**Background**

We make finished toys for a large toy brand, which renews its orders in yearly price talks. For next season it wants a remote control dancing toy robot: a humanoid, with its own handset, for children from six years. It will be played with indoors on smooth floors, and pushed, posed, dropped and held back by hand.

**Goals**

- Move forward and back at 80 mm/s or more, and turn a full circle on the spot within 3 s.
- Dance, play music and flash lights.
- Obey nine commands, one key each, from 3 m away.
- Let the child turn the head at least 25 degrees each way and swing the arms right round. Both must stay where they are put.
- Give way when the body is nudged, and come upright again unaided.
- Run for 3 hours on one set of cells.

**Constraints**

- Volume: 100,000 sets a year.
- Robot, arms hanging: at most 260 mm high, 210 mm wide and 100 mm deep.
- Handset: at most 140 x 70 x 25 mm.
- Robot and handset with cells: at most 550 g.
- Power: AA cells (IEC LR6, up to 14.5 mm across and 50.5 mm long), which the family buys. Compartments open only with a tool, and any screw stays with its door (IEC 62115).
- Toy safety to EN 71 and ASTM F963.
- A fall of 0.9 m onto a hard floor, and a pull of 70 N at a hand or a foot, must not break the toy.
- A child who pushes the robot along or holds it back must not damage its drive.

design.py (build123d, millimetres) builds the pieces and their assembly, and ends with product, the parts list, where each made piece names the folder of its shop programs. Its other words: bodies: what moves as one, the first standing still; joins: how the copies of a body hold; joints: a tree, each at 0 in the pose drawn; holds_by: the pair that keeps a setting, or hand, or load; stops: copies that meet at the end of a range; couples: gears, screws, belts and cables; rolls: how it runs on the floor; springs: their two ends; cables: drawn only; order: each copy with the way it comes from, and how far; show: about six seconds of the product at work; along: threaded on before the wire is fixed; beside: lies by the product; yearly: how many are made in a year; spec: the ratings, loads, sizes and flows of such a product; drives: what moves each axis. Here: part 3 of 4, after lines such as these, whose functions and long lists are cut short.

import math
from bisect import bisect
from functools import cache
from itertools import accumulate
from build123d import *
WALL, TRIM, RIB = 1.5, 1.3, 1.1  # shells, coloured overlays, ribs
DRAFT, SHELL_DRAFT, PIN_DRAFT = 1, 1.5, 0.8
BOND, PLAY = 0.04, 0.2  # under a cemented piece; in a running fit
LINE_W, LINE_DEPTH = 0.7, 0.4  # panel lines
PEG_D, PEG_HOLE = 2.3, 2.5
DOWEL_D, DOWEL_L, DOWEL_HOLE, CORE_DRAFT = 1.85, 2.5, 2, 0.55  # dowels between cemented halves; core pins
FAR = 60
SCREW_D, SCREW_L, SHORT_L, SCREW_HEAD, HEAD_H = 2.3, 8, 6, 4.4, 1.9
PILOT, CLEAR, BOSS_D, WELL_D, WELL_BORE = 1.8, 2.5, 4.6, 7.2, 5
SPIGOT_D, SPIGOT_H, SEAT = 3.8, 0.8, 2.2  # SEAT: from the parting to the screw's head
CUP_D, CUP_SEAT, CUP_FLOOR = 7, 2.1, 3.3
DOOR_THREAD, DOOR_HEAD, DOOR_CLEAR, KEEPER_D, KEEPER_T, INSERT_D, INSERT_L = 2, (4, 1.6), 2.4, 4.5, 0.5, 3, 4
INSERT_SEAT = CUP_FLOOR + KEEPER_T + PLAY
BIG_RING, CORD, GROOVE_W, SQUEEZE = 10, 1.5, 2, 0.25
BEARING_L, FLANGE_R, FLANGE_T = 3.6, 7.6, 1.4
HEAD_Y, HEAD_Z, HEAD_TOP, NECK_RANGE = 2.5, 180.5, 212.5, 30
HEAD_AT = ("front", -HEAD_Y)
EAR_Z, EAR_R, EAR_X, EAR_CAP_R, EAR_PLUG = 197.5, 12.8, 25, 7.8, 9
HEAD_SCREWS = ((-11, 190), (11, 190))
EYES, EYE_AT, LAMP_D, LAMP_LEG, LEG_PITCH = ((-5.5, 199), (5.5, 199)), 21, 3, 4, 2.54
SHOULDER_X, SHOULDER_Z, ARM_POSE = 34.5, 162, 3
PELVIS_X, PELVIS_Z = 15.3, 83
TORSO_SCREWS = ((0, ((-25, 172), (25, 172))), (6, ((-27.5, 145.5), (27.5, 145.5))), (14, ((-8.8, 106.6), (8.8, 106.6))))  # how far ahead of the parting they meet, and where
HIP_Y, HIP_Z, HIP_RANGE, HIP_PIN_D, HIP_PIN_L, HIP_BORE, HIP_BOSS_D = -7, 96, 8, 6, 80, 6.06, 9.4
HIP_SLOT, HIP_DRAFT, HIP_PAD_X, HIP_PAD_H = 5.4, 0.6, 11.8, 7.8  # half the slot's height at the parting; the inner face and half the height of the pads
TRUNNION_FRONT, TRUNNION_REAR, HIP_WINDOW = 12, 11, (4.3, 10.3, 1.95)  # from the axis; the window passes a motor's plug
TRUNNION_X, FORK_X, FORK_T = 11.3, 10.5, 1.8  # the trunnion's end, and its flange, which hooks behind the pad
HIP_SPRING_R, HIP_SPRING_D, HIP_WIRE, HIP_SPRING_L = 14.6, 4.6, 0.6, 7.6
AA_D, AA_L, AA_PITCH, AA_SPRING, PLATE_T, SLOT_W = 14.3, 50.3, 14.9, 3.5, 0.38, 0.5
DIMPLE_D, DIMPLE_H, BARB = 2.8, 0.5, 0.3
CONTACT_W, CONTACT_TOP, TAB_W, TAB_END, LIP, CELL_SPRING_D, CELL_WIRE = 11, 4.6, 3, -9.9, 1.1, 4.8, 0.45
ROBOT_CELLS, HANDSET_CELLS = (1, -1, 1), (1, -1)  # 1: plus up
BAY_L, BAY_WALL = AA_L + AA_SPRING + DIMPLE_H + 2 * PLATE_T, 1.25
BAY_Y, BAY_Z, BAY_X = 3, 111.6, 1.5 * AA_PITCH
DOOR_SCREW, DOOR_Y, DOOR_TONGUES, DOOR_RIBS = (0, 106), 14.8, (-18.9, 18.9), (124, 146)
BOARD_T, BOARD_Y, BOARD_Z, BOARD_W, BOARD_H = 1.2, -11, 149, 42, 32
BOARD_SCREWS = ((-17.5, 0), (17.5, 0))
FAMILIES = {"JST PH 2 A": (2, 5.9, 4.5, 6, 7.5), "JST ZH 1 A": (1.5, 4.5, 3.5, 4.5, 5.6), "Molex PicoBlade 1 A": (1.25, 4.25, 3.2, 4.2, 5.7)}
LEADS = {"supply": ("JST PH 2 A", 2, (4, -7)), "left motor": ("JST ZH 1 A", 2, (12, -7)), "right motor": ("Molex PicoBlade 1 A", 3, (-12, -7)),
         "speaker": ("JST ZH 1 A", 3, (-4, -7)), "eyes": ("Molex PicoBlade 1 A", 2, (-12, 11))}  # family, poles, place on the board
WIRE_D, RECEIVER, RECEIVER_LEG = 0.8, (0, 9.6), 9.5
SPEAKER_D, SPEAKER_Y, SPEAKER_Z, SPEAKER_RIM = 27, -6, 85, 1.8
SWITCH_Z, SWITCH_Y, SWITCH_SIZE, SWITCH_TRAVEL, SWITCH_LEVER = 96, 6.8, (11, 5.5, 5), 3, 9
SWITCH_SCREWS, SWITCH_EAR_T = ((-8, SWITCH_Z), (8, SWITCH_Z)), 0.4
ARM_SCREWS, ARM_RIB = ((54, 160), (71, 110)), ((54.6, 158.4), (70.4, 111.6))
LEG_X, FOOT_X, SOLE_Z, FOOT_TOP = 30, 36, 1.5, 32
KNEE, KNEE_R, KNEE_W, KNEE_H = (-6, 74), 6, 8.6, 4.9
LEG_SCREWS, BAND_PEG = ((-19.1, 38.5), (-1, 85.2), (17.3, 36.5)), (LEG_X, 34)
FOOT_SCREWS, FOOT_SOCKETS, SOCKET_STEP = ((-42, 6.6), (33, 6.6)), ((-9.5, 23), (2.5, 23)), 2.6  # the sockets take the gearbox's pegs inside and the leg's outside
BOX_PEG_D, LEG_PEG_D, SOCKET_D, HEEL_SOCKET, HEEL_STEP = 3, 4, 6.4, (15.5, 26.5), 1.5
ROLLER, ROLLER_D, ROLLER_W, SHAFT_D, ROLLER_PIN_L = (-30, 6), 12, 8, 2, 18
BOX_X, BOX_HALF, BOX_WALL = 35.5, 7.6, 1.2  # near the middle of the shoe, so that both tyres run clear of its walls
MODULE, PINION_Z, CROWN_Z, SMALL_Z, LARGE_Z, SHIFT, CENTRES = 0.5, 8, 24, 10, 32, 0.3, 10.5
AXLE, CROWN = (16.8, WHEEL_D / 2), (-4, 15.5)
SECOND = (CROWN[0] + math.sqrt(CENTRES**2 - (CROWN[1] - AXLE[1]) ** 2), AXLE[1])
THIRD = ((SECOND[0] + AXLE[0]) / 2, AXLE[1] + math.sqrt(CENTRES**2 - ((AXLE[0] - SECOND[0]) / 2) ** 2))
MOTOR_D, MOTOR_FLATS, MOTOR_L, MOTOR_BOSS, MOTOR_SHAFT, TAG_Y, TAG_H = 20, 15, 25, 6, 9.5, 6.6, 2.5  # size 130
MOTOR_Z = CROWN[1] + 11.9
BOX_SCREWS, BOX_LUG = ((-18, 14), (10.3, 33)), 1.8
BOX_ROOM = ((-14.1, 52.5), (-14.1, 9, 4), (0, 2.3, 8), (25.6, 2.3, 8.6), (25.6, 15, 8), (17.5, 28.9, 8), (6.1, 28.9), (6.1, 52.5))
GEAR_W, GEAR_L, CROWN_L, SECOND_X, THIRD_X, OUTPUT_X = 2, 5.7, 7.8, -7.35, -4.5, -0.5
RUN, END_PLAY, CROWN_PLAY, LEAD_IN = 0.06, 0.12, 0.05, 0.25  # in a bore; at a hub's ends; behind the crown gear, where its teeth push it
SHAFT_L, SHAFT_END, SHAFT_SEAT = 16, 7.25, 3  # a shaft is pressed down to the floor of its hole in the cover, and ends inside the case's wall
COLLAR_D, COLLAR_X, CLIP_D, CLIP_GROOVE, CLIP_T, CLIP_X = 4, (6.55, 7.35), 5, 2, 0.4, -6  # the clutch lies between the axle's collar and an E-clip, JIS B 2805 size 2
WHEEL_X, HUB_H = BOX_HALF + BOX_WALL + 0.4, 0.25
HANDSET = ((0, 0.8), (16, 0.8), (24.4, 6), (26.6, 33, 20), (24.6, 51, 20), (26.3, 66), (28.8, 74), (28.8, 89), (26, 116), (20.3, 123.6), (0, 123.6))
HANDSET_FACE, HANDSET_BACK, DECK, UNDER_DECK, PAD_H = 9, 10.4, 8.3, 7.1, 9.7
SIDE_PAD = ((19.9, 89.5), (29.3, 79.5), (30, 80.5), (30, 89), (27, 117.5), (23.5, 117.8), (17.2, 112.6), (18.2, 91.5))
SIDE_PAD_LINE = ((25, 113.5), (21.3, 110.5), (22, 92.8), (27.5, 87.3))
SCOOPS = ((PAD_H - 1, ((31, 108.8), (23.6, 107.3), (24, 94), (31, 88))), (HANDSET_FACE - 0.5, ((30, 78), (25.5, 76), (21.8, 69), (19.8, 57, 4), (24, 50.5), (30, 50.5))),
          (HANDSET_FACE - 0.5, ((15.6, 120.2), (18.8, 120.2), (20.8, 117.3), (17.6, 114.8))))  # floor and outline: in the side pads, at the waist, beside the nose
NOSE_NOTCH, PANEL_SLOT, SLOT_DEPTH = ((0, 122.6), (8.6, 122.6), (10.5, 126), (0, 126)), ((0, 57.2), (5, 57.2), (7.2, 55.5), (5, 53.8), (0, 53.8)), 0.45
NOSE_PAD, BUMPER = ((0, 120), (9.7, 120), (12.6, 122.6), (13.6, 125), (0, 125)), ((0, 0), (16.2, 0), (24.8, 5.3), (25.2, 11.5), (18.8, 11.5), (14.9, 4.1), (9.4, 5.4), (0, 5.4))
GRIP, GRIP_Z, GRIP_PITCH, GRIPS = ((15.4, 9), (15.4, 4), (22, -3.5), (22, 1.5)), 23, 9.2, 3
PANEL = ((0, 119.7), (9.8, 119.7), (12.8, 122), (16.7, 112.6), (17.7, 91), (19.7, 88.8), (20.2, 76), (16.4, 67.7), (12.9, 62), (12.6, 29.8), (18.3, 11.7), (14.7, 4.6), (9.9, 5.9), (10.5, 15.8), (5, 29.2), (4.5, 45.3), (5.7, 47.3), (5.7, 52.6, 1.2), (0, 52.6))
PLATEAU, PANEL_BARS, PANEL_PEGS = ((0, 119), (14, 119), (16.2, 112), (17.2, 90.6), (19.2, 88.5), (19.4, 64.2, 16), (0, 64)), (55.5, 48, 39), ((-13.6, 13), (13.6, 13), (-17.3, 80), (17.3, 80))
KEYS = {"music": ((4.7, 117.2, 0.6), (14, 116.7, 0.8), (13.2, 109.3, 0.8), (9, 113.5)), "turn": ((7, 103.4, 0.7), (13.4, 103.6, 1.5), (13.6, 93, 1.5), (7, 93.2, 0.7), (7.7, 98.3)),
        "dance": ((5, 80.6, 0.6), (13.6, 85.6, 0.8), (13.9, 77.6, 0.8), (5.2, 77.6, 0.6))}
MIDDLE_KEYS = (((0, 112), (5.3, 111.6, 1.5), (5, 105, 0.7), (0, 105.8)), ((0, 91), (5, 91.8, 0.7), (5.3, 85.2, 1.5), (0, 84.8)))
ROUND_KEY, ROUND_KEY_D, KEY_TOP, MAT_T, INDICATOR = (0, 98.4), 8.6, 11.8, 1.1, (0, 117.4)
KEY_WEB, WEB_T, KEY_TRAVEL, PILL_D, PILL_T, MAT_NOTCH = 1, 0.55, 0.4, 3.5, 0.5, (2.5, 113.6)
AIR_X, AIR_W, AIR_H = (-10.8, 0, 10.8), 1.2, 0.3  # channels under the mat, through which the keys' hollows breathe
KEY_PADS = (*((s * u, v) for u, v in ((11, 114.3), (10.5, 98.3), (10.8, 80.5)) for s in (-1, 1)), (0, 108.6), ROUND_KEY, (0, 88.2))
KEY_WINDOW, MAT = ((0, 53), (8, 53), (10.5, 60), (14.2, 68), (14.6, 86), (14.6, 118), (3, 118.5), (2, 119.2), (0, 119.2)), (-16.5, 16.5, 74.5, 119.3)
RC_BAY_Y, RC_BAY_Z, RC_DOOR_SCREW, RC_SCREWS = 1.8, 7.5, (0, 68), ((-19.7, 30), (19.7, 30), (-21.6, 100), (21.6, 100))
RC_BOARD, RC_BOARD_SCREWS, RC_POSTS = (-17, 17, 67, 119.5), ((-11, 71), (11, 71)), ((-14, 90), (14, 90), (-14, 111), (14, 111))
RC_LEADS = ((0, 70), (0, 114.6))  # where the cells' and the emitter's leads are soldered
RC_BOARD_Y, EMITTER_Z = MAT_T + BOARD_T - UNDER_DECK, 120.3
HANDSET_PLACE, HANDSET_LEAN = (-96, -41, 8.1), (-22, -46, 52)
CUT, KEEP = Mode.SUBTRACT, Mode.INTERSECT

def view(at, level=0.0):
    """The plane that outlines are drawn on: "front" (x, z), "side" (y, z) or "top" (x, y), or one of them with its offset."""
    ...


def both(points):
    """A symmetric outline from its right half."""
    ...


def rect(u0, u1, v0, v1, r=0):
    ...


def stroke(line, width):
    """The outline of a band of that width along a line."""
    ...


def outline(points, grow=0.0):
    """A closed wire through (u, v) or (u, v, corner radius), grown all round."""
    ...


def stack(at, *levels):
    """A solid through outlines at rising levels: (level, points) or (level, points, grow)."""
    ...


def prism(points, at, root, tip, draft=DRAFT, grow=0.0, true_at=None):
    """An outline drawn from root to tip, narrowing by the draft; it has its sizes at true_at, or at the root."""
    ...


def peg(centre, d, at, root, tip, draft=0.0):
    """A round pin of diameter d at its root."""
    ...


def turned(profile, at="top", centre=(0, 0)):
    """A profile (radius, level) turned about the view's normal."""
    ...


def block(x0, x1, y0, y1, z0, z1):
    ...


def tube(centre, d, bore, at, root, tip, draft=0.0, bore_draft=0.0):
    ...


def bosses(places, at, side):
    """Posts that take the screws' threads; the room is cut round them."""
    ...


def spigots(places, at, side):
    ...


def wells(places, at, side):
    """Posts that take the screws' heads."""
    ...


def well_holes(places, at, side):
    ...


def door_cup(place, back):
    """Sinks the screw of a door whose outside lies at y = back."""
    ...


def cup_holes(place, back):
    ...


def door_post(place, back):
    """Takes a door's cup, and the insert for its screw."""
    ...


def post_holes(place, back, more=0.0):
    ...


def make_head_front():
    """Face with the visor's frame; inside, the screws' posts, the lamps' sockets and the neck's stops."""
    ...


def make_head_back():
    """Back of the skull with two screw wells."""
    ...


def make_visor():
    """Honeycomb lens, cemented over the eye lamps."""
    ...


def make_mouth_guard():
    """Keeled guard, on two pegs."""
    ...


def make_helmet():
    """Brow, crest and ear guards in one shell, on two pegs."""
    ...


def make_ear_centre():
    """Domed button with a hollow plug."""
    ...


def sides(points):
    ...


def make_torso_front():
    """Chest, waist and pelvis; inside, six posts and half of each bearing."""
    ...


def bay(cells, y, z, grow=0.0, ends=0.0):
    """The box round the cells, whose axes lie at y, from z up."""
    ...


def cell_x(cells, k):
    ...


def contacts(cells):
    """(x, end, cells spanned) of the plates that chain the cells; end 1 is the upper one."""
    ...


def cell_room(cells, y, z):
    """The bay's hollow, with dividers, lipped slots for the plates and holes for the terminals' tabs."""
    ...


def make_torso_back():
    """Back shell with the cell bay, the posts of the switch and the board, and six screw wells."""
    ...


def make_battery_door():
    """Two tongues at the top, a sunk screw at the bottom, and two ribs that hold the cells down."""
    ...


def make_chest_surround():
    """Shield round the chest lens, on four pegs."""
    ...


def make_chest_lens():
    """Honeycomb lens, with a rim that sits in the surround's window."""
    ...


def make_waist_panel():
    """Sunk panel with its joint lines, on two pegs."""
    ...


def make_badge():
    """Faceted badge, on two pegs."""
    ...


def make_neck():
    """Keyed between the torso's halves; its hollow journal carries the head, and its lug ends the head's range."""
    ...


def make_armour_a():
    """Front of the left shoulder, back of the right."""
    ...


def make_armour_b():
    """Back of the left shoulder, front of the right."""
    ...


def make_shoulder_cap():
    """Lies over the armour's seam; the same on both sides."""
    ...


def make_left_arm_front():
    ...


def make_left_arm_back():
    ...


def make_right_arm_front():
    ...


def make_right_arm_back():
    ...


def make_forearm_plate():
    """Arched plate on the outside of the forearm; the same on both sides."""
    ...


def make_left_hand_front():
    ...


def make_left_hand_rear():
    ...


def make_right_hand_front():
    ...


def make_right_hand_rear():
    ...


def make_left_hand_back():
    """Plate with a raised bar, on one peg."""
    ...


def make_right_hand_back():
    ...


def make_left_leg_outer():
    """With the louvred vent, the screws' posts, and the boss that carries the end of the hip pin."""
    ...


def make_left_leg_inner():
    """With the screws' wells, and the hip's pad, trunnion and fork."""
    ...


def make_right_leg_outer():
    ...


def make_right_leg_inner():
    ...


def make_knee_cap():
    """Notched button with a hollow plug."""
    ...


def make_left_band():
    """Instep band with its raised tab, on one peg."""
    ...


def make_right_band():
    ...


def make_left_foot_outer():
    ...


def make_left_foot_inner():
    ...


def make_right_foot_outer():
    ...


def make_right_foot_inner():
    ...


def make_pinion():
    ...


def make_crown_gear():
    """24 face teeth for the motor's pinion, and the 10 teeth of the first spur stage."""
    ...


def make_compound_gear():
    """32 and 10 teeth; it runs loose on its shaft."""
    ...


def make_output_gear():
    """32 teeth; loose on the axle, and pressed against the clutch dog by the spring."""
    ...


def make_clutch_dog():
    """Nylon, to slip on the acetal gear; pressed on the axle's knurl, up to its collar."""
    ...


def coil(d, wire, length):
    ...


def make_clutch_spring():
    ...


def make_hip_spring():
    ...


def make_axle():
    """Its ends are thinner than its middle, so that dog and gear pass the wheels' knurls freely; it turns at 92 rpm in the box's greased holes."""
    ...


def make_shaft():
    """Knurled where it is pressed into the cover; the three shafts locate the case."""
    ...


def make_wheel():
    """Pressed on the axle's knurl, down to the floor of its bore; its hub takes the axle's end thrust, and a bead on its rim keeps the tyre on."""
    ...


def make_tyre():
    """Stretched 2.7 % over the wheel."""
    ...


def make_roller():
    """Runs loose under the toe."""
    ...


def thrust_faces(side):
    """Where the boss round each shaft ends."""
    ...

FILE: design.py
def box_half(side):
    """The gearbox in its own frame: x from its parting, y and z as in the robot."""
    deep, (y, z), (y2, z2) = BOX_HALF + BOX_WALL, *BOX_SCREWS
    lugs = (((y - 2.6, z - 2.6, 2.5), (y + 3.3, z - 2.6), (y + 3.3, z + 2.6), (y - 2.6, z + 2.6, 2.5)), ((y2 - 3.6, z2 - 3.5), (y2 + 2.6, z2 - 3.5), (y2 + 2.6, z2 + 2.6, 2.5), (y2 - 3.6, z2 + 2.6)))
    with BuildPart() as part:
        add(prism(BOX_ROOM, "side", 0, side * deep, PIN_DRAFT, BOX_WALL))
        add(prism(BOX_ROOM, "side", 0, side * BOX_HALF, PIN_DRAFT), mode=CUT)
        add(block(side * 4.2, side * FAR, -FAR, FAR, 37, FAR), mode=CUT)
        add([prism(p, "side", 0, BOX_LUG if side > 0 else -7, PIN_DRAFT) for p in lugs])
        add(prism(rect(CROWN[0] - 10.5, CROWN[0] - 8, MOTOR_Z - RIB, MOTOR_Z - 0.03), "side", side * (BOX_HALF + 0.3), 0, 0.6, true_at=0))
        add(prism(rect(CROWN[0] - 4, CROWN[0] + 4, MOTOR_Z - RIB, MOTOR_Z - 0.03), "side", side * (BOX_HALF + 0.3), side * MOTOR_BOSS / 2, 0.6, true_at=side * MOTOR_BOSS / 2))
        add([block(side * MOTOR_FLATS / 2, side * (BOX_HALF + 0.3), CROWN[0] - 5, CROWN[0] + 5, z, z + RIB) for z in (MOTOR_Z + 1, MOTOR_Z + 8)])  # they clamp the motor's flats
        add([peg(p, 4.1 if side > 0 else 3.9, "side", tip, side * (BOX_HALF + 0.3), -PIN_DRAFT) for p, tip in thrust_faces(side).items()])
        add([peg(p, BOX_PEG_D, "side", side * (deep - 0.3), side * (deep + 2.2)) for p in FOOT_SOCKETS])
        add(box_bores(side), mode=CUT)
    return part.part


def box_bores(side):
    """Each hole has a lead-in; those of the shafts end in a blind, tight seat in the cover, and are a slip fit in the case."""
    hole = lambda p, d, mouth, *rest: turned(((0, mouth), (d / 2 + LEAD_IN, mouth), (d / 2, mouth + side * LEAD_IN), *rest, (0, rest[-1][1])), "side", p)
    r, seat = SHAFT_D / 2, SHAFT_END - SHAFT_SEAT
    shafts = [hole(p, SHAFT_D + 0.14, x, (r + 0.015, seat - 0.1), (r - 0.015, seat), (r - 0.015, SHAFT_END)) if side > 0 else hole(p, SHAFT_D + 0.04, x, (r + 0.02, -FAR)) for p, x in thrust_faces(side).items()]
    screws = [peg(p, CLEAR if side > 0 else PILOT, "side", -FAR, FAR) for p in BOX_SCREWS]
    return [*shafts, *screws, hole(AXLE, SHAFT_D + 0.08, side * BOX_HALF, (r + 0.04, side * FAR)), block(-FAR, FAR, CROWN[0] - 7.6, CROWN[0] + 7.6, 45, FAR)]


def make_gearbox_case():
    return box_half(-1)


def make_gearbox_cover():
    return box_half(1)


# ---------------------------------------------------------------- contacts and boards
def contact_line(span):
    half, floor = (CONTACT_W + (span - 1) * AA_PITCH) / 2, -AA_D / 2 - 0.25
    tab = ((TAB_W / 2, floor, 0.3), (TAB_W / 2, TAB_END, 0.8), (0, TAB_END)) if span == 1 else ((0, floor),)
    barbs = (p for y in (2, -2.5) for p in ((half - BARB, y + BARB), (half, y), (half, y - 2), (half - BARB, y - 3.5)))
    return tuple(p for p in both(((0, CONTACT_TOP), (half - BARB, CONTACT_TOP, 0.6), *barbs, (half - BARB, floor, 0.6), *tab)) if p[0])


def dimples(span):
    return [(cell_x(range(span), k), 0) for k in range(span)]


def contact(span):
    """Two barbs on each edge hold it in its slot. A dimple reaches past the slot's lips to a cell's plus, or centres a spring."""
    cone = lambda p, z: peg(p, DIMPLE_D + 2 * DIMPLE_H, "top", z, z + DIMPLE_H, 45)
    with BuildPart() as part:
        extrude(Face(outline(contact_line(span))), PLATE_T, dir=(0, 0, 1))
        add([cone(p, PLATE_T) for p in dimples(span)])
        add([cone(p, 0) for p in dimples(span)], mode=CUT)
    return part.part


def make_terminal():
    """End contact, with a solder tab that reaches through the bay's floor."""
    return contact(1)


def make_bridge():
    """Joins one cell's plus to the next one's minus."""
    return contact(2)


def make_cell_spring():
    return coil(CELL_SPRING_D, CELL_WIRE, AA_SPRING)


def board(x0, x1, y0, y1, holes):
    with BuildPart() as part:
        with BuildSketch():
            add(Face(outline(rect(x0, x1, y0, y1, 1.5))))
            with Locations(*holes):
                Circle(CLEAR / 2, mode=CUT)
        extrude(amount=BOARD_T)
    return part.part


def make_main_board():
    return board(-BOARD_W / 2, BOARD_W / 2, -BOARD_H / 2, BOARD_H / 2, BOARD_SCREWS)


def make_handset_board():
    return board(*RC_BOARD, RC_BOARD_SCREWS)


# ---------------------------------------------------------------- handset
def handset_skin(side, inset=0.0):
    deep = (UNDER_DECK if inset >= WALL else HANDSET_FACE - inset * 1.7) if side > 0 else HANDSET_BACK - inset * 0.87
    return stack("front", (0, both(HANDSET), -inset), (side * (deep - 3 + inset * 0.6), both(HANDSET), -inset - 0.15), (side * deep, both(HANDSET), -2.2 - inset * 0.6))


def handset_pads(side):
    high = PAD_H if side > 0 else HANDSET_BACK - 1.5
    return [stack("front", (0, p), (side * (high - 1), p, -0.17), (side * high, p, -0.75)) for p in (*sides(SIDE_PAD), both(NOSE_PAD), both(BUMPER))]


def emitter_hole(more=0.0):
    return peg((0, 0), LAMP_D + PLAY + more, "top", EMITTER_Z, 127)


def make_handset_top():
    """Face shell with side pads, scoops, grip ribs and the recess of the face panel."""
    with BuildPart() as part:
        add(handset_skin(1))
        add(handset_pads(1))
        add([stack("front", (7.5, p), (HANDSET_FACE + 0.1, p), (HANDSET_FACE + 0.5, p, -0.4)) for k in range(GRIPS) for p in sides(tuple((u, v + GRIP_Z + k * GRIP_PITCH) for u, v in GRIP))])
        add(handset_skin(1, WALL).cut(*bosses(RC_SCREWS, "front", 1)), mode=CUT)
        add(spigots(RC_SCREWS, "front", 1))
        add(prism(both(PANEL), "front", DECK, FAR / 4, -DRAFT, 0.12), mode=CUT)
        add([prism(stroke(p, LINE_W), "front", PAD_H - LINE_DEPTH, 12, 0) for p in sides(SIDE_PAD_LINE)], mode=CUT)
        add([prism(p, "front", floor, 12, -15) for floor, half in SCOOPS for p in sides(half)] + [prism(both(NOSE_NOTCH), "front", PAD_H - 0.6, 12, -15)], mode=CUT)
        add([prism(both(KEY_WINDOW), "front", 5, 12, -DRAFT), emitter_hole(), *(peg(p, PEG_HOLE, "front", 5, 12) for p in PANEL_PEGS)], mode=CUT)
    return part.part


def handset_door_line():
    x, z0, z1 = AA_PITCH + 0.9, RC_BAY_Z - BAY_WALL - 0.05, RC_BAY_Z + BAY_L + BAY_WALL
    return both(((0, z0), (x, z0, 1), (x, z1, 1), (3.9, z1), (3.6, RC_DOOR_SCREW[1] + 3.6, 3), (0, RC_DOOR_SCREW[1] + 3.6)))


def make_handset_bottom():
    """Back shell with the cell bay, the board's posts and four screw wells."""
    box, seat = bay(HANDSET_CELLS, RC_BAY_Y, RC_BAY_Z, BAY_WALL), HANDSET_BACK - TRIM - 0.03
    with BuildPart() as part:
        add(handset_skin(-1))
        add(handset_pads(-1))
        add(handset_skin(-1, WALL).cut(*wells(RC_SCREWS, "front", -1), box, prism(handset_door_line(), "front", 1.2 - seat, -FAR, -DRAFT, 1.4), *door_post(RC_DOOR_SCREW, HANDSET_BACK)), mode=CUT)
        add(box & block(-FAR, FAR, -FAR, 0, 0, 200))
        add([tube(p, BOSS_D, PILOT, "front", -RC_BOARD_Y, -seat - 0.3, -PIN_DRAFT, CORE_DRAFT) for p in RC_BOARD_SCREWS] + [peg(p, 2.2, "front", -RC_BOARD_Y, -seat - 0.3, -PIN_DRAFT) for p in RC_POSTS])
        add([prism(handset_door_line(), "front", -seat, -FAR, -DRAFT, 0.15), block(-4.3, 4.3, seat - 1.5, seat + 0.03, RC_BAY_Z - 4, RC_BAY_Z + 0.5)], mode=CUT)
        add(cell_room(HANDSET_CELLS, RC_BAY_Y, RC_BAY_Z), mode=CUT)
        add([*well_holes(RC_SCREWS, "front", -1), emitter_hole(), *post_holes(RC_DOOR_SCREW, HANDSET_BACK)], mode=CUT)
    return part.part


def make_handset_door():
    """A tongue at one end, a sunk screw at the other."""
    under, z = HANDSET_BACK - TRIM, RC_BAY_Z - BAY_WALL
    with BuildPart() as part:
        add(prism(handset_door_line(), "front", -under, -HANDSET_BACK))
        add([block(-4, 4, under - 1.15, under - 0.1, z - 2, z + 2.3), block(-4, 4, under - 0.2, under + 0.2, z - 0.03, z + 2.3)])
        add(door_cup(RC_DOOR_SCREW, HANDSET_BACK))
        add(cup_holes(RC_DOOR_SCREW, HANDSET_BACK), mode=CUT)
    return part.part

def key_lines():
    return [*(q for p in KEYS.values() for q in sides(p)), *map(both, MIDDLE_KEYS)]


def make_face_panel():
    """Raised key plateau and two legs, on four pegs; the indicator lamp stands out through it."""
    top = DECK + BOND + TRIM
    with BuildPart() as part:
        add(prism(both(PANEL), "front", DECK + BOND, top))
        add(stack("front", (top - 0.1, both(PLATEAU)), (top + 0.7, both(PLATEAU), -1.2)) & prism(both(PANEL), "front", DECK, 12, 0, -0.2))
        add([block(-14, 14, -top + 0.3, -12, z - 0.5, z + 0.5) for z in PANEL_BARS] + [prism(both(PANEL_SLOT), "front", top - SLOT_DEPTH, 12)], mode=CUT)
        add(prism(both(PANEL_SLOT), "front", DECK + 0.2, DECK - SLOT_DEPTH, grow=0.5))
        add([prism(p, "front", DECK, 12, -DRAFT, 0.25) for p in key_lines()] + [peg(ROUND_KEY, ROUND_KEY_D + 0.5, "front", DECK, 12)], mode=CUT)
        add(peg(INDICATOR, LAMP_D + PLAY, "front", DECK, 12), mode=CUT)
        add([peg(p, PEG_D, "front", UNDER_DECK + 0.1, DECK + 0.5) for p in PANEL_PEGS])
    return part.part


def make_key_mat():
    """Nine keys on one sheet, clamped between the board and the top shell. Each hangs in a thin web, and presses its carbon pill on two lands with about 1.5 N."""
    under, web, (half, low) = UNDER_DECK - MAT_T, UNDER_DECK + 0.05 - WEB_T, MAT_NOTCH
    with BuildPart() as part:
        add(prism(rect(*MAT, 2), "front", under, UNDER_DECK + 0.05))
        add([stack("front", (UNDER_DECK, p), (KEY_TOP - 0.4, p, -0.1), (KEY_TOP, p, -0.45)) for p in key_lines()])
        add(turned(((0, UNDER_DECK), (ROUND_KEY_D / 2, UNDER_DECK), (ROUND_KEY_D / 2 - 0.1, KEY_TOP, 0.6), (0, KEY_TOP + 0.1)), "front", ROUND_KEY))
        add([prism(p, "front", under - 0.1, web, 5, KEY_WEB) for p in key_lines()] + [peg(ROUND_KEY, ROUND_KEY_D + 2 * KEY_WEB, "front", under - 0.1, web, 5)], mode=CUT)
        add([prism(rect(x - AIR_W / 2, x + AIR_W / 2, MAT[2] - 1, MAT[3] + 1), "front", under - 0.1, under + AIR_H, 5, true_at=under) for x in AIR_X], mode=CUT)
        add([peg(p, PILL_D, "front", under + KEY_TRAVEL, under + KEY_TRAVEL + PILL_T) for p in KEY_PADS], mode=CUT)  # the pills lie in the mould
        add(prism(rect(-half, half, low, MAT[3] + 2, 0.6), "front", 0, 12, 0), mode=CUT)  # clears the indicator and the emitter's solder joints
    return part.part


# ---------------------------------------------------------------- bought parts
def screw(length):
    """Pan head screw for plastics."""
    r, head = SCREW_D / 2, SCREW_HEAD / 2
    with BuildPart() as part:
        add(turned(((0, -length), (0.25, -length), (r, 1.8 - length), (r, 0), (head, 0), (head, 1.1), (1.45, HEAD_H), (0, HEAD_H))))
        with Locations((0, 0, HEAD_H)):
            Box(2.2, 0.5, 1.8, mode=CUT)
            Box(0.5, 2.2, 1.8, mode=CUT)
    return part.part


def o_ring(bore):
    with BuildPart() as part:
        Torus((bore + CORD) / 2, CORD / 2)
    return part.part


def parallel_pin(d, length):
    """ISO 2338."""
    with BuildPart() as part:
        add(peg((0, 0), d, "top", 0, length))
        chamfer(part.edges().filter_by(GeomType.CIRCLE), d / 10)
    return part.part


def ring(d, bore, z0, z1):
    with BuildPart() as part:
        add(tube((0, 0), d, bore, "top", z0, z1))
    return part.part


def make_door_screw():
    """ISO 7045."""
    r, (head, high) = DOOR_THREAD / 2, DOOR_HEAD
    with BuildPart() as part:
        add(turned(((0, -SHORT_L), (r - 0.25, -SHORT_L), (r, 0.25 - SHORT_L), (r, 0), (head / 2, 0), (head / 2, 0.7), (1.2, high), (0, high))))
        with Locations((0, 0, high)):
            Box(2, 0.5, 1.8, mode=CUT)
            Box(0.5, 2, 1.8, mode=CUT)
    return part.part


def make_clip():
    """JIS B 2805."""
    with BuildPart() as part:
        add(tube((0, 0), CLIP_D, CLIP_GROOVE, "top", 0, CLIP_T))
        add(block(0, CLIP_D, -0.85, 0.85, 0, CLIP_T), mode=CUT)
    return part.part


def make_key_pill():
    with BuildPart() as part:
        add(peg((0, 0), PILL_D, "top", 0, PILL_T))
    return part.part


def make_receiver():
    """Its legs are bent, so that its lens stands close behind the middle of the chest's window."""
    with BuildPart() as part:
        add(block(-2.5, 2.5, -8.45, -1.5, RECEIVER_LEG - 1.3, RECEIVER_LEG + 1.5))
        add(turned(((0, RECEIVER_LEG), (2, RECEIVER_LEG), (2, RECEIVER_LEG + 3.5, 1.9), (0, RECEIVER_LEG + 3.5)), "top", (0, -5.7)))
        for x in (-LEG_PITCH, 0, LEG_PITCH):
            add([block(x - 0.25, x + 0.25, -0.15, 0.15, 0, RECEIVER_LEG), block(x - 0.25, x + 0.25, -1.5, 0.15, RECEIVER_LEG - 0.3, RECEIVER_LEG)])
    return part.part


def make_cell():
    """IEC LR6 (AA)."""
    r = AA_D / 2
    with BuildPart() as part:
        add(turned(((0, 0), (r - 0.4, 0), (r, 0.5), (r, AA_L - 1.7), (r - 0.4, AA_L - 1.2), (2.55, AA_L - 1.2), (2.55, AA_L), (0, AA_L))))
    return part.part


def lamp(leg, bent=0.0):
    """A 3 mm LED; its legs may be bent toward -y."""
    with BuildPart() as part:
        add(turned(((0, 0), (1.9, 0), (1.9, 1), (LAMP_D / 2, 1), (LAMP_D / 2, 5.16, 1.4), (0, 5.16))))
        for x in (-LEG_PITCH / 2, LEG_PITCH / 2) if leg else ():
            add([block(x - 0.25, x + 0.25, -0.25, 0.25, -leg, 0), block(x - 0.25, x + 0.25, -max(bent, 0.25), 0.25, -leg, 0.5 - leg)])
    return part.part


def make_motor_can():
    """Size 130 can with its two tags."""
    with BuildPart() as part:
        add(peg((0, 0), MOTOR_D, "top", -MOTOR_L, 0) & block(-MOTOR_FLATS / 2, MOTOR_FLATS / 2, -FAR, FAR, -FAR, FAR))
        add([peg((0, 0), MOTOR_BOSS, "top", 0, 1.6), peg((0, 0), 10, "top", -MOTOR_L - 2, -MOTOR_L)])
        add([block(-1, 1, k * TAG_Y - 0.2, k * TAG_Y + 0.2, -MOTOR_L - TAG_H, -MOTOR_L) for k in (1, -1)])
        add([peg((0, 0), SHAFT_D + 0.06, "top", -MOTOR_L, 2), peg((0, 0), 12.6, "top", -18.2, -4.8)], mode=CUT)
    return part.part


def make_motor_rotor():
    with BuildPart() as part:
        add([peg((0, 0), SHAFT_D, "top", 0.2 - MOTOR_L, MOTOR_SHAFT), peg((0, 0), 12, "top", -18, -5)])
    return part.part


def make_speaker():
    r = SPEAKER_D / 2
    with BuildPart() as part:
        add(turned(((0, 1.3), (r - 1.3, 0.6), (r - 1.3, 0), (r, 0), (r, SPEAKER_RIM), (6, SPEAKER_RIM), (6, 4.6), (0, 4.6))))
        add([block(k * 7, k * 9, -4, -1.5, SPEAKER_RIM, SPEAKER_RIM + 0.5) for k in (1, -1)])
    return part.part


def make_switch_body():
    (w, d, h), ear = SWITCH_SIZE, SWITCH_SCREWS[1][0] + 2.3
    with BuildPart() as part:
        add([block(-w / 2, w / 2, -d, 0, -h / 2, h / 2), prism(rect(-ear, ear, -h / 2, h / 2, 1.5), "front", 0, SWITCH_EAR_T, 0)])
        add([peg((x, 0), CLEAR, "front", -1, 1) for x, _ in SWITCH_SCREWS], mode=CUT)
        add([block(x - 0.4, x + 0.4, -d - 3, -d, -0.2, 0.2) for x in (-3, 0, 3)])
        add([block(-SWITCH_TRAVEL / 2 - 1.3, SWITCH_TRAVEL / 2 + 1.3, -1, 0, -1.35, 1.35), block(-SWITCH_TRAVEL / 2 - 2.6, SWITCH_TRAVEL / 2 + 2.6, -3, -0.6, -1.85, 1.85)], mode=CUT)
    return part.part


def make_switch_lever():
    with BuildPart() as part:
        add([block(-1.3, 1.3, -1, SWITCH_LEVER, -1.3, 1.3), block(-2.5, 2.5, -2.95, -0.65, -1.8, 1.8)])
    return part.part


def connector(lead):
    """Half the width, half the depth and the two heights of a lead's connector."""
    family, poles, _ = LEADS[lead]
    pitch, wide, deep, high, mated = FAMILIES[family]
    return (wide + (poles - 2) * pitch) / 2, deep / 2, high, mated


def socket(lead):
    x, y, high, _ = connector(lead)
    with BuildPart() as part:
        add(block(-x, x, -y, y, 0, high))
        add([block(0.5 - x, x - 0.5, 0.5 - y, y - 0.5, 1.2, high), block(-0.7, 0.7, -3, 0, 2.5, high)], mode=CUT)
    return part.part


def plug(lead):
    x, y, high, mated = connector(lead)
    with BuildPart() as part:
        add([block(0.48 - x, x - 0.48, 0.48 - y, y - 0.48, 1.2, high), block(-x, x, -y, y, high, mated), block(-0.6, 0.6, -y, 0, 3, high)])
    return part.part


# ---------------------------------------------------------------- where things sit
SIDES = {"left": 1, "right": -1}
ARM = Pos(0, 0, SHOULDER_Z) * Rot(ARM_POSE, 0, 0) * Pos(0, 0, -SHOULDER_Z)
HAND_HELD = Pos(*HANDSET_PLACE) * Rot(*HANDSET_LEAN)
MAIN_BOARD = view("front", -BOARD_Y).location * Pos(0, BOARD_Z)


def facing(at, centre, level, side=1, turn=0.0):
    """A piece's z along the view's normal, or against it."""
    return view(at, level).location * Pos(*centre) * Rot(0, 90 - 90 * side, 0) * Rot(0, 0, turn)


def meshed(driver, follower, angle):
    """The angle at which a large wheel meets the small one that drives it."""
    way = math.degrees(math.atan2(follower[1] - driver[1], follower[0] - driver[0]))
    return way + 180 + 180 / LARGE_Z + (way - angle) * SMALL_Z / LARGE_Z


SECOND_TURN = meshed(CROWN, SECOND, 0)
THIRD_TURN = meshed(SECOND, THIRD, SECOND_TURN)
OUTPUT_TURN = meshed(THIRD, AXLE, THIRD_TURN)


def in_boxes(centre, x, side=1, turn=0.0):
    return [facing("side", centre, s * BOX_X + x, side, turn) for s in (1, -1)]


def plates(cells, y, z, span):
    return [Pos(x, y, z + BAY_L * (end > 0)) * Rot(0, 180 * (end > 0), 0) for x, end, n in contacts(cells) if n == span]


def cell_places(cells, y, z, on):
    """The minus end of each cell lies on its spring."""
    return [Pos(cell_x(cells, k), y, z + BAY_L / 2) * Rot(90 - 90 * way, 0, 0) * Pos(0, 0, PLATE_T + on - BAY_L / 2) for k, way in enumerate(cells)]


def all_cells(place, *more):
    return place(ROBOT_CELLS, BAY_Y, BAY_Z, *more) + [HAND_HELD * p for p in place(HANDSET_CELLS, RC_BAY_Y, RC_BAY_Z, *more)]


def in_legs(x, places):
    return [facing("side", p, s * (x - SEAT), -s) for s in (1, -1) for p in places]


WHEELS = [facing("side", AXLE, s * BOX_X + k * WHEEL_X, k) for s in (1, -1) for k in (1, -1)]
MOTORS = [Pos(s * BOX_X, CROWN[0], MOTOR_Z) * Rot(180, 0, 0) for s in (1, -1)]
PLUGS = {lead: MAIN_BOARD * Pos(*p, BOARD_T) for lead, (_, _, p) in LEADS.items()}
DOORS = [facing("front", DOOR_SCREW, -DOOR_Y, -1), HAND_HELD * facing("front", RC_DOOR_SCREW, -HANDSET_BACK, -1)]
PILLS = [facing("front", p, UNDER_DECK - MAT_T + KEY_TRAVEL) for p in KEY_PADS]
RING_AT = BEARING_L / 2

if __name__ == "__main__":
    long_screw, short_screw, big_ring = screw(SCREW_L), screw(SHORT_L), o_ring(BIG_RING)
    armour_a, armour_b, cap, plate, ear, knee = make_armour_a(), make_armour_b(), make_shoulder_cap(), make_forearm_plate(), make_ear_centre(), make_knee_cap()
    case, cover, compound, shaft, wheel, tyre = make_gearbox_case(), make_gearbox_cover(), make_compound_gear(), make_shaft(), make_wheel(), make_tyre()
    turns = [ARM * Rot(0, 0, a) for a in (0, 180)]
    assembly = Compound(children=[
        Pos() * make_torso_back(),  # Torso back-1
        Pos() * make_torso_front(),  # Torso front-1
        Pos() * make_chest_surround(),  # Chest surround-1
        Pos() * make_chest_lens(),  # Chest lens-1
        Pos() * make_waist_panel(),  # Waist panel-1
        Pos() * make_badge(),  # Badge-1
        Pos() * make_battery_door(),  # Battery door-1
        Pos() * make_neck(),  # Neck-1
        Pos() * make_head_front(),  # Head front-1
        Pos() * make_head_back(),  # Head back-1
        Pos() * make_helmet(),  # Helmet-1
        Pos() * make_visor(),  # Visor-1
        Pos() * make_mouth_guard(),  # Mouth guard-1
        *[facing("side", (HEAD_Y, EAR_Z), s * (EAR_X + BOND), s) * ear for s in (1, -1)],  # Ear centre
        *[facing(HEAD_AT, p, EYE_AT) * lamp(LAMP_LEG) for p in EYES],  # Eye lamp
        *[place * armour_a for place in turns],  # Armour A
        *[place * armour_b for place in turns],  # Armour B
        *[place * cap for place in turns],  # Shoulder cap
        *[place * plate for place in turns],  # Forearm plate
        ARM * make_left_arm_front(),  # Left arm front-1
        ARM * make_left_arm_back(),  # Left arm back-1
        ARM * make_left_hand_front(),  # Left hand front-1
        ARM * make_left_hand_rear(),  # Left hand rear-1
        ARM * make_left_hand_back(),  # Left hand back-1
        ARM * make_right_arm_front(),  # Right arm front-1
        ARM * make_right_arm_back(),  # Right arm back-1
        ARM * make_right_hand_front(),  # Right hand front-1
        ARM * make_right_hand_rear(),  # Right hand rear-1
        ARM * make_right_hand_back(),  # Right hand back-1
        Pos() * make_left_leg_outer(),  # Left leg outer-1
        Pos() * make_left_leg_inner(),  # Left leg inner-1
        Pos() * make_left_band(),  # Left band-1
        Pos() * make_left_foot_outer(),  # Left foot outer-1
        Pos() * make_left_foot_inner(),  # Left foot inner-1
        Pos() * make_right_leg_outer(),  # Right leg outer-1
        Pos() * make_right_leg_inner(),  # Right leg inner-1
        Pos() * make_right_band(),  # Right band-1
        Pos() * make_right_foot_outer(),  # Right foot outer-1
        Pos() * make_right_foot_inner(),  # Right foot inner-1
        *[facing("side", KNEE, s * (LEG_X + k * KNEE_W), s * k) * knee for s in (1, -1) for k in (1, -1)],  # Knee cap
        facing("side", (HIP_Y, HIP_Z), -HIP_PIN_L / 2) * parallel_pin(HIP_PIN_D, HIP_PIN_L),  # Hip pin-1
        *[Pos(s * FORK_X, HIP_Y - HIP_SPRING_R, HIP_Z - HIP_SPRING_L / 2) * make_hip_spring() for s in (1, -1)],  # Hip spring
        *[Pos(s * BOX_X, 0, 0) * case for s in (1, -1)],  # Gearbox case
        *[Pos(s * BOX_X, 0, 0) * cover for s in (1, -1)],  # Gearbox cover
        *[place * make_motor_can() for place in MOTORS],  # Motor
        *[place * make_motor_rotor() for place in MOTORS],  # Rotor
        *[place * Pos(0, 0, 3.1) * Rot(0, 0, 180 / PINION_Z) * make_pinion() for place in MOTORS],  # Pinion
        *[place * make_crown_gear() for place in in_boxes(CROWN, SECOND_X)],  # Crown gear
        *[place * compound for place in in_boxes(SECOND, SECOND_X, 1, SECOND_TURN) + in_boxes(THIRD, THIRD_X, 1, THIRD_TURN)],  # Compound gear
        *[place * make_output_gear() for place in in_boxes(AXLE, OUTPUT_X, 1, OUTPUT_TURN)],  # Output gear
        *[place * make_clutch_dog() for place in in_boxes(AXLE, OUTPUT_X + GEAR_W, 1, OUTPUT_TURN)],  # Clutch dog
        *[place * make_clutch_spring() for place in in_boxes(AXLE, CLIP_X)],  # Clutch spring
        *[place * make_clip() for place in in_boxes(AXLE, CLIP_X - CLIP_T, 1, 180)],  # Axle clip
        *[place * make_axle() for place in in_boxes(AXLE, 0)],  # Axle
        *[place * wheel for place in WHEELS],  # Wheel
        *[place * tyre for place in WHEELS],  # Tyre
        *[facing("side", ROLLER, s * FOOT_X) * make_roller() for s in (1, -1)],  # Roller
        *[facing("side", ROLLER, s * FOOT_X - ROLLER_PIN_L / 2) * parallel_pin(SHAFT_D, ROLLER_PIN_L) for s in (1, -1)],  # Roller pin
        *[facing("side", p, s * BOX_X + SHAFT_END - SHAFT_L / 2) * shaft for s in (1, -1) for p in (CROWN, SECOND, THIRD)],  # Shaft
        Pos(0, HEAD_Y, HEAD_Z + RING_AT) * big_ring,  # Friction ring-1
        *[facing("side", (0, SHOULDER_Z), s * (SHOULDER_X - RING_AT)) * big_ring for s in (1, -1)],  # Friction ring
        MAIN_BOARD * make_main_board(),  # Main board-1
        MAIN_BOARD * Pos(*RECEIVER, BOARD_T) * make_receiver(),  # Receiver-1
        PLUGS["supply"] * socket("supply"),  # Supply socket-1
        PLUGS["supply"] * plug("supply"),  # Supply plug-1
        PLUGS["left motor"] * socket("left motor"),  # Left motor socket-1
        PLUGS["left motor"] * plug("left motor"),  # Left motor plug-1
        PLUGS["right motor"] * socket("right motor"),  # Right motor socket-1
        PLUGS["right motor"] * plug("right motor"),  # Right motor plug-1
        PLUGS["speaker"] * socket("speaker"),  # Speaker socket-1
        PLUGS["speaker"] * plug("speaker"),  # Speaker plug-1
        PLUGS["eyes"] * socket("eyes"),  # Eyes socket-1
        PLUGS["eyes"] * plug("eyes"),  # Eyes plug-1
        Pos(0, SPEAKER_Y, SPEAKER_Z) * make_speaker(),  # Speaker-1
        Pos(0, SWITCH_Y, SWITCH_Z) * make_switch_body(),  # Switch-1
        Pos(SWITCH_TRAVEL / 2, SWITCH_Y, SWITCH_Z) * make_switch_lever(),  # Switch lever-1
        *[place * make_terminal() for place in all_cells(plates, 1)],  # Terminal
        *[place * make_bridge() for place in all_cells(plates, 2)],  # Bridge
        *[place * make_cell_spring() for place in all_cells(cell_places, 0)],  # Cell spring
        *[place * make_cell() for place in all_cells(cell_places, AA_SPRING)],  # Cell
        HAND_HELD * make_handset_top(),  # Handset top-1
        HAND_HELD * make_handset_bottom(),  # Handset bottom-1
        HAND_HELD * make_handset_door(),  # Handset door-1
        HAND_HELD * make_face_panel(),  # Face panel-1
        HAND_HELD * make_key_mat(),  # Key mat-1
        *[HAND_HELD * place * make_key_pill() for place in PILLS],  # Key pill
        HAND_HELD * facing("front", INDICATOR, UNDER_DECK - MAT_T) * lamp(0),  # Indicator-1
        HAND_HELD * view("front", -RC_BOARD_Y).location * make_handset_board(),  # Handset board-1
        HAND_HELD * Pos(0, 0, EMITTER_Z + 0.8) * lamp(EMITTER_Z + 1.05 - RC_LEADS[1][1], -RC_BOARD_Y),  # Emitter-1
        *[facing(HEAD_AT, p, -SEAT, -1) * long_screw for p in HEAD_SCREWS],  # Head screw
        *[facing("front", p, level - SEAT, -1) * long_screw for level, places in TORSO_SCREWS for p in places],  # Torso screw
        *[ARM * facing("front", (s * x, z), -SEAT, -1) * long_screw for s in (1, -1) for x, z in ARM_SCREWS],  # Arm screw
        *[place * long_screw for place in in_legs(FOOT_X, FOOT_SCREWS)],  # Foot screw
        *[place * short_screw for place in in_legs(LEG_X, LEG_SCREWS)],  # Leg screw
        *[facing("side", p, s * BOX_X + BOX_LUG) * long_screw for s in (1, -1) for p in BOX_SCREWS],  # Gearbox screw
        *[HAND_HELD * facing("front", p, -SEAT, -1) * long_screw for p in RC_SCREWS],  # Handset screw
        *[MAIN_BOARD * Pos(*p, BOARD_T) * short_screw for p in BOARD_SCREWS],  # Board screw
        *[HAND_HELD * facing("front", p, BOARD_T - RC_BOARD_Y) * short_screw for p in RC_BOARD_SCREWS],  # Board screw
        *[facing("front", p, SWITCH_EAR_T - SWITCH_Y) * short_screw for p in SWITCH_SCREWS],  # Switch screw
        *[place * Pos(0, 0, -CUP_SEAT) * make_door_screw() for place in DOORS],  # Door screw
        *[place * Pos(0, 0, -CUP_FLOOR) * ring(KEEPER_D, DOOR_THREAD - 0.06, -KEEPER_T, 0) for place in DOORS],  # Door washer
        *[place * Pos(0, 0, -INSERT_SEAT) * ring(INSERT_D, DOOR_THREAD, -INSERT_L, 0) for place in DOORS],  # Door insert
    ])


# ---------------------------------------------------------------- the product
WHITE, RED, GREY, LIME, NATURAL = "#f6f6f6 plastic", "#d0141e plastic", "#8c8c91 plastic", "#b4d20a plastic", "#efeadc plastic"
X, Y, Z, MX, MY, MZ = [1, 0, 0], [0, 1, 0], [0, 0, 1], [-1, 0, 0], [0, -1, 0], [0, 0, -1]


def made(material, finish, *names, **more):
    return {name: {"folder": name.lower().replace(" ", "_"), "material": material, "finish": finish, **more} for name in names}


def paired(*names):
    return [f"{side.title()} {name}" for side in SIDES for name in names]


def copies(name, *numbers):
    return [f"{name}-{n}" for n in numbers]


def spot(place, *point):
    return list((place * Pos(*point)).position)


def way(place, direction):
    return list(Vector(spot(place, *direction)) - place.position)


def put(names, source=None, travel=40, **more):
    return {"put": [names] if isinstance(names, str) else names, **({"from": source, "travel": travel} if source else {}), **more}


def group(name, *steps):
    return {"group": name, "steps": list(steps)}


def leg_steps(side, s):
    """The gears are laid in the cover and greased, with the clutch, before the case goes on."""
    n, own, out, inward = 1 + (s < 0), side.title(), [s, 0, 0], [-s, 0, 0]
    return [
        group(f"{side} motor", put([f"Motor-{n}", f"Rotor-{n}"]), put(f"Pinion-{n}", MZ, 10)),
        group(f"{side} axle", put(f"Axle-{n}"), put(f"Clutch dog-{n}", MX, 22), put(f"Output gear-{n}", MX, 20)),
        *(group(f"wheel {k}", put(f"Wheel-{k}"), put(f"Tyre-{k}", source, 8)) for k, source in ((2 * n - 1, MX), (2 * n, X))),
        group(f"{side} gearbox", put(f"Gearbox cover-{n}"), put(copies("Shaft", 3 * n - 2, 3 * n - 1, 3 * n), MX, 20), put(f"@{side} axle", MX, 25), put(f"@{side} motor", MX, 20), put(f"Compound gear-{n + 2}", MX, 20),
              put(f"Clutch spring-{n}", MX, 20), put(f"Axle clip-{n}", Y, 6), put(f"Crown gear-{n}", MX, 20), put(f"Compound gear-{n}", MX, 20), put(f"Gearbox case-{n}", MX, 20),
              put(copies("Gearbox screw", 2 * n - 1, 2 * n), X, 20), put(f"@wheel {2 * n - 1}", X, 8), put(f"@wheel {2 * n}", MX, 8)),
        group(f"{side} foot", put(f"{own} foot outer-1"), put(f"Roller pin-{n}", inward, 20), put(f"Roller-{n}", inward, 20), put(f"@{side} gearbox", inward, 30), put(f"{own} foot inner-1", inward, 30), put(copies("Foot screw", 2 * n - 1, 2 * n), inward, 30)),
        group(f"{side} leg", put(f"{own} leg inner-1"), put(f"@{side} foot", out, 30), put(f"{own} leg outer-1", out, 35), put(copies("Leg screw", 3 * n - 2, 3 * n - 1, 3 * n), inward, 25),
              put(f"Knee cap-{2 * n - 1}", out, 8), put(f"Knee cap-{2 * n}", inward, 8), put(f"{own} band-1", MY, 25))]


def door_steps(name, n, **way_in):
    """The washer is laid on the insert; the screw, driven through it, takes it along from then on."""
    out = way(DOORS[n - 1], Z)
    return [put(f"Door washer-{n}", out, 12), put(f"{name}-1", **way_in), put(f"Door screw-{n}", out, 12)]


def arm_steps(side, s):
    n, own, front, back = 1 + (s < 0), side.title(), way(ARM, MY), way(ARM, Y)
    return [
        group(f"{side} hand", put(f"{own} hand rear-1"), put(f"{own} hand front-1", front, 10), put(f"{own} hand back-1", [s, 0, 0], 20)),
        group(f"{side} arm", put(f"{own} arm back-1"), put(f"@{side} hand", front, 25), put(f"{own} arm front-1", front, 25), put(copies("Arm screw", 2 * n - 1, 2 * n), back, 30), put(f"Forearm plate-{n}", path=[[1.8 * s, 0, 0], way(ARM, [25 * s, 0, 6])]),
              put(f"Armour A-{n}", front if s > 0 else back, 25), put(f"Armour B-{n}", back if s > 0 else front, 25), put(f"Shoulder cap-{n}", way(ARM, Z), 20), put(f"Friction ring-{n + 1}", in_place="opened"))]


def leg_joints(side, s):
    hinge = lambda name, at, axis=X: {"name": f"{side} {name}", "type": "hinge", "on": f"{side} leg", "moves": f"{side} {name}", "at": at, "axis": axis}
    # A leg swings alone only while the robot is lifted; let go, it springs home, so that both feet stand level
    on, moves, axis = ("left leg", "torso", MX) if s > 0 else ("torso", "right leg", X)
    return [{"name": f"{side} hip", "type": "hinge", "on": on, "moves": moves, "at": [s * (PELVIS_X + HIP_PAD_X) / 2, HIP_Y, HIP_Z], "axis": axis, "range": [-HIP_RANGE, HIP_RANGE], "lifted": True},
            *(hinge(name, [s * BOX_X, *p]) for name, p in (("wheels", AXLE), ("third gear", THIRD), ("second gear", SECOND), ("crown", CROWN))),
            hinge("rotor", [s * BOX_X, CROWN[0], MOTOR_Z], Z), hinge("roller", [s * FOOT_X, *ROLLER])]


def side_bodies(side, s):
    n, own = 1 + (s < 0), side.title()
    two, one = (2 * n - 1, 2 * n), lambda *names: [f"{name}-{n}" for name in names]
    return {f"{side} leg": [*(f"{own} {name}-1" for name in ("leg outer", "leg inner", "band", "foot outer", "foot inner")), *one("Gearbox case", "Gearbox cover", "Motor", "Roller pin"), *copies("Knee cap", *two),
                            *copies("Shaft", 3 * n - 2, 3 * n - 1, 3 * n), *copies("Foot screw", *two), *copies("Gearbox screw", *two), *copies("Leg screw", 3 * n - 2, 3 * n - 1, 3 * n)],
            f"{side} arm": [*(f"{own} {name}-1" for name in ("arm front", "arm back", "hand front", "hand rear", "hand back")), *one("Armour A", "Armour B", "Shoulder cap", "Forearm plate"), *copies("Arm screw", *two), f"Friction ring-{n + 1}"],
            f"{side} wheels": [*one("Axle", "Output gear", "Clutch dog", "Clutch spring", "Axle clip"), *copies("Wheel", *two), *copies("Tyre", *two)],
            f"{side} third gear": [f"Compound gear-{n + 2}"], f"{side} second gear": one("Compound gear"), f"{side} crown": one("Crown gear"), f"{side} rotor": one("Rotor", "Pinion"), f"{side} roller": one("Roller")}


def side_joins(side, s):
    n, own = 1 + (s < 0), side.title()
    return [[f"{own} hand front-1", f"{own} hand rear-1", "glue"], [f"{own} hand back-1", f"{own} hand rear-1", "glue"], [f"Forearm plate-{n}", f"{own} arm front-1", "glue"],
            [f"Armour A-{n}", f"Armour B-{n}", "glue"], [f"Shoulder cap-{n}", f"Armour A-{n}", "glue"], [f"Shoulder cap-{n}", f"Armour B-{n}", "glue"], [f"{own} band-1", f"{own} leg outer-1", "glue"],
            [f"Knee cap-{2 * n - 1}", f"{own} leg outer-1", "glue"], [f"Knee cap-{2 * n}", f"{own} leg inner-1", "glue"], [f"Pinion-{n}", f"Rotor-{n}", "press"], [f"Axle clip-{n}", f"Axle-{n}", "snap"],
            *([f"Shaft-{3 * n - k}", f"Gearbox cover-{n}", "press"] for k in range(3)), *([name, f"Axle-{n}", "press"] for name in (f"Clutch dog-{n}", f"Wheel-{2 * n - 1}", f"Wheel-{2 * n}")),
            *([f"Tyre-{k}", f"Wheel-{k}", "press"] for k in (2 * n - 1, 2 * n))]


def gear_train(side, s):
    n, spur = 1 + (s < 0), -LARGE_Z / SMALL_Z
    stages = (("third gear", "wheels", spur, f"Compound gear-{n + 2}", f"Output gear-{n}"), ("second gear", "third gear", spur, f"Compound gear-{n}", f"Compound gear-{n + 2}"),
              ("crown", "second gear", spur, f"Crown gear-{n}", f"Compound gear-{n}"), ("rotor", "crown", CROWN_Z / PINION_Z, f"Pinion-{n}", f"Crown gear-{n}"))
    return [{"follows": f"{side} {a}", "drive": f"{side} {b}", "ratio": ratio, "between": pair} for a, b, ratio, *pair in stages]


def each_side(list_of):
    return [item for side, s in SIDES.items() for item in list_of(side, s)]


def hip_spring(side, s):
    end = lambda k: [s * FORK_X, HIP_Y - HIP_SPRING_R, HIP_Z + k * HIP_SPRING_L / 2]
    return [{"copy": f"Hip spring-{1 + (s < 0)}", "from": ["torso", end(-1)], "to": [f"{side} leg", end(1)], "window": True}]


def by_hand(neck, left, right, hips, seconds):
    return {"move": {"neck": neck, "left shoulder": left, "right shoulder": right, "left hip": hips, "right hip": hips}, "seconds": seconds}


def driven(roll, seconds):
    return {"move": {"roll": roll}, "seconds": seconds}


def wire(colour, *stops):
    """Stranded 28 AWG through (body, point, direction)."""
    return {"d": WIRE_D, "finish": colour + " plastic", "through": [[on, [round(c, 2) for c in at], [round(c, 3) for c in Vector(*to).normalized()]] for on, at, to in stops]}


def pole(lead, k):
    """Where a wire leaves its plug; k is -1 for the first pin and 1 for the last."""
    family, poles, _ = LEADS[lead]
    return spot(PLUGS[lead], k * FAMILIES[family][0] * (poles - 1) / 2, 0, FAMILIES[family][-1])


def from_plug(lead, k):
    """Out of a plug of the lower row, and down behind the waist."""
    x, y, z = pole(lead, k)
    return [("torso", (x, y, z), MY), ("torso", (x, y - 2.7, z - 2.7), MZ), ("torso", (x, y + 0.7, z - 10), (0, 0.3, -1))]


def motor_wires(side, s):
    """Through the trunnion's window, and down the hollow leg between the knee's sockets."""
    leg, out, y = f"{side} leg", (s, 0, 0), HIP_Y - sum(HIP_WINDOW[:2]) / 2
    return [wire(colour, *from_plug(f"{side} motor", k * s), ("torso", (s * 4, y - 1 + k, 112), (-0.2 * s, 0.1, -1)), ("torso", (s * 3.8, y + k * 0.6, 102), MZ),
                 ("torso", (s * 8.5, y + k * 0.6, HIP_Z), out), (leg, (s * 20, y + k * 0.6, HIP_Z), out), (leg, (s * 28, y + 1.5 + k * 0.6, 91), (0.4 * s, 0.3, -1)),
                 (leg, (s * 30, KNEE[0] - 4 + k, 83), (0, 0.2, -1)), (leg, (s * 31, KNEE[0] - 1 + k * 2.5, KNEE[1]), (0, 0.2 + 0.2 * k, -1)), (leg, (s * BOX_X, CROWN[0] + k * TAG_Y, MOTOR_Z + MOTOR_L + TAG_H), MZ))
            for colour, k in (("red", -1), ("black", 1))]

def supply_wires():
    tab, pin = BAY_Y + TAB_END, SWITCH_Y - SWITCH_SIZE[1] - 2.3
    return [wire("red", ("torso", (AA_PITCH, tab + 0.5, BAY_Z + BAY_L - PLATE_T), (-0.3, -0.3, -1)), ("torso", (8, -8, 150), MZ), ("torso", (8, -8, 125), MZ), ("torso", (3.6, -5.5, 106), (-0.1, 0.25, -1)), ("torso", (3, pin, SWITCH_Z + 0.2), MZ)),
            wire("red", *from_plug("supply", -1), ("torso", (0, -6, 106), (0, 0.4, -1)), ("torso", (0, pin, SWITCH_Z + 0.2), MZ)),
            wire("black", *from_plug("supply", 1), ("torso", (-2, -19.5, 121), (-1, 0.1, -0.7)), ("torso", (-AA_PITCH, tab, BAY_Z + PLATE_T / 2), (-0.2, 1, -0.2))),
            *(wire(colour, ("left leg", spot(HAND_HELD, k * AA_PITCH / 2, RC_BAY_Y + TAB_END + 0.6, RC_BAY_Z + BAY_L), way(HAND_HELD, (-0.3 * k, 0, 1))),
                   ("left leg", spot(HAND_HELD, k * 1.8, RC_BOARD_Y - BOARD_T - 0.3, RC_LEADS[0][1]), way(HAND_HELD, (-0.3 * k, 0.3, 1)))) for colour, k in (("red", -1), ("black", 1)))]


def speaker_wires():
    return [wire("white", *from_plug("speaker", k), ("torso", (k * 1.2, -18, 106), MZ), ("torso", (k * 2.5, -16, 94), (0.3 * k, 0.3, -1)), ("torso", (k * 8, SPEAKER_Y - 2.75, SPEAKER_Z + SPEAKER_RIM + 0.5), (0, 0.5, -1))) for k in (-1, 1)]


def eye_wires():
    """Up through the neck to the right lamp, and on in parallel to the left one."""
    (right, z), (left, _), y = *EYES, HEAD_Y - EYE_AT + LAMP_LEG
    feeds = [wire(colour, ("torso", pole("eyes", k), MY), ("torso", (k - 10.8, -22.8, 163), (0.5, 0, 1)), ("torso", (k * 0.7 - 5.5, -17, 166.2), (0.5, 1, 0)), ("torso", (k * 0.7 - 2, -8.5, 169), (0.2, 1, 0.8)),
                  ("torso", (k * 0.7, HEAD_Y, 180), Z), ("head", (k * 0.7, HEAD_Y, 188), Z), ("head", (right + k * LEG_PITCH / 2, y, z), MY)) for colour, k in (("yellow", -1), ("black", 1))]
    links = [wire(colour, ("head", (right + k * LEG_PITCH / 2, y, z + 0.2), (0, 1, 0.6)), ("head", (k * LEG_PITCH / 2, y + 5, z + 4 + k), X), ("head", (left + k * LEG_PITCH / 2, y, z), (0, -1, -0.6))) for colour, k in (("yellow", -1), ("black", 1))]
    return feeds + links


SPRUNG = {"Terminal-1": 1, "Bridge-1": 2, "Bridge-2": 3, "Terminal-4": 5, "Bridge-3": 4}  # plate: the spring that it carries
HEAD_COPIES = ["Head front-1", "Head back-1", "Helmet-1", "Visor-1", "Mouth guard-1", *(c for name in ("Ear centre", "Eye lamp", "Head screw") for c in copies(name, 1, 2))]
SOCKET_COPIES, PLUG_COPIES = ([f"{lead.capitalize()} {part}-1" for lead in LEADS] for part in ("socket", "plug"))
PILL_COPIES = copies("Key pill", *range(1, len(PILLS) + 1))
TORSO_COUNTS = {"Torso back": 1, "Torso front": 1, "Chest surround": 1, "Chest lens": 1, "Waist panel": 1, "Badge": 1, "Battery door": 1, "Door screw": 1, "Door washer": 1, "Door insert": 1, "Neck": 1, "Friction ring": 1,
                "Hip spring": 2, "Main board": 1, "Receiver": 1, "Board screw": 2, "Speaker": 1, "Switch": 1, "Switch screw": 2, "Terminal": 2, "Bridge": 2, "Cell spring": 3, "Cell": 3, "Torso screw": 6}
TORSO_COPIES = [c for name, count in TORSO_COUNTS.items() for c in copies(name, *range(1, count + 1))] + SOCKET_COPIES + PLUG_COPIES
RC_FRONT, RC_BACK = way(HAND_HELD, MY), way(HAND_HELD, Y)
MOTOR_NAME, SWITCH_NAME = "brushed DC motor, size 130, knurled shaft, 3 to 6 V, 0.6 mN m at 9000 rpm, 0.25 A, with 100 nF across its tags", "slide switch SS-12 with ears, 6 V 2 A"

product = {
    "name": "Infrared dancing toy robot with handset",
    "yearly": 100000,
    "pieces": {
        **made("ABS", WHITE, "Torso back", "Torso front", "Chest surround", "Battery door", "Head front", "Head back", "Helmet", "Armour A", "Armour B", "Handset top", "Handset bottom", "Handset door",
               *paired("arm front", "arm back", "leg outer", "leg inner", "foot outer", "foot inner")),
        **made("ABS", RED, "Mouth guard", "Shoulder cap", "Forearm plate", "Knee cap", *paired("hand back", "band")),
        **made("ABS", GREY, "Neck", "Ear centre", "Waist panel", "Badge", *paired("hand front", "hand rear")),
        **made("PS", LIME, "Visor", "Chest lens"),
        **made("ABS", "#9c1608 plastic", "Face panel"),
        **made("ABS", NATURAL, "Gearbox case", "Gearbox cover"),
        **made("acetal (POM)", NATURAL, "Pinion", "Crown gear", "Compound gear", "Output gear", "Wheel", "Roller"),
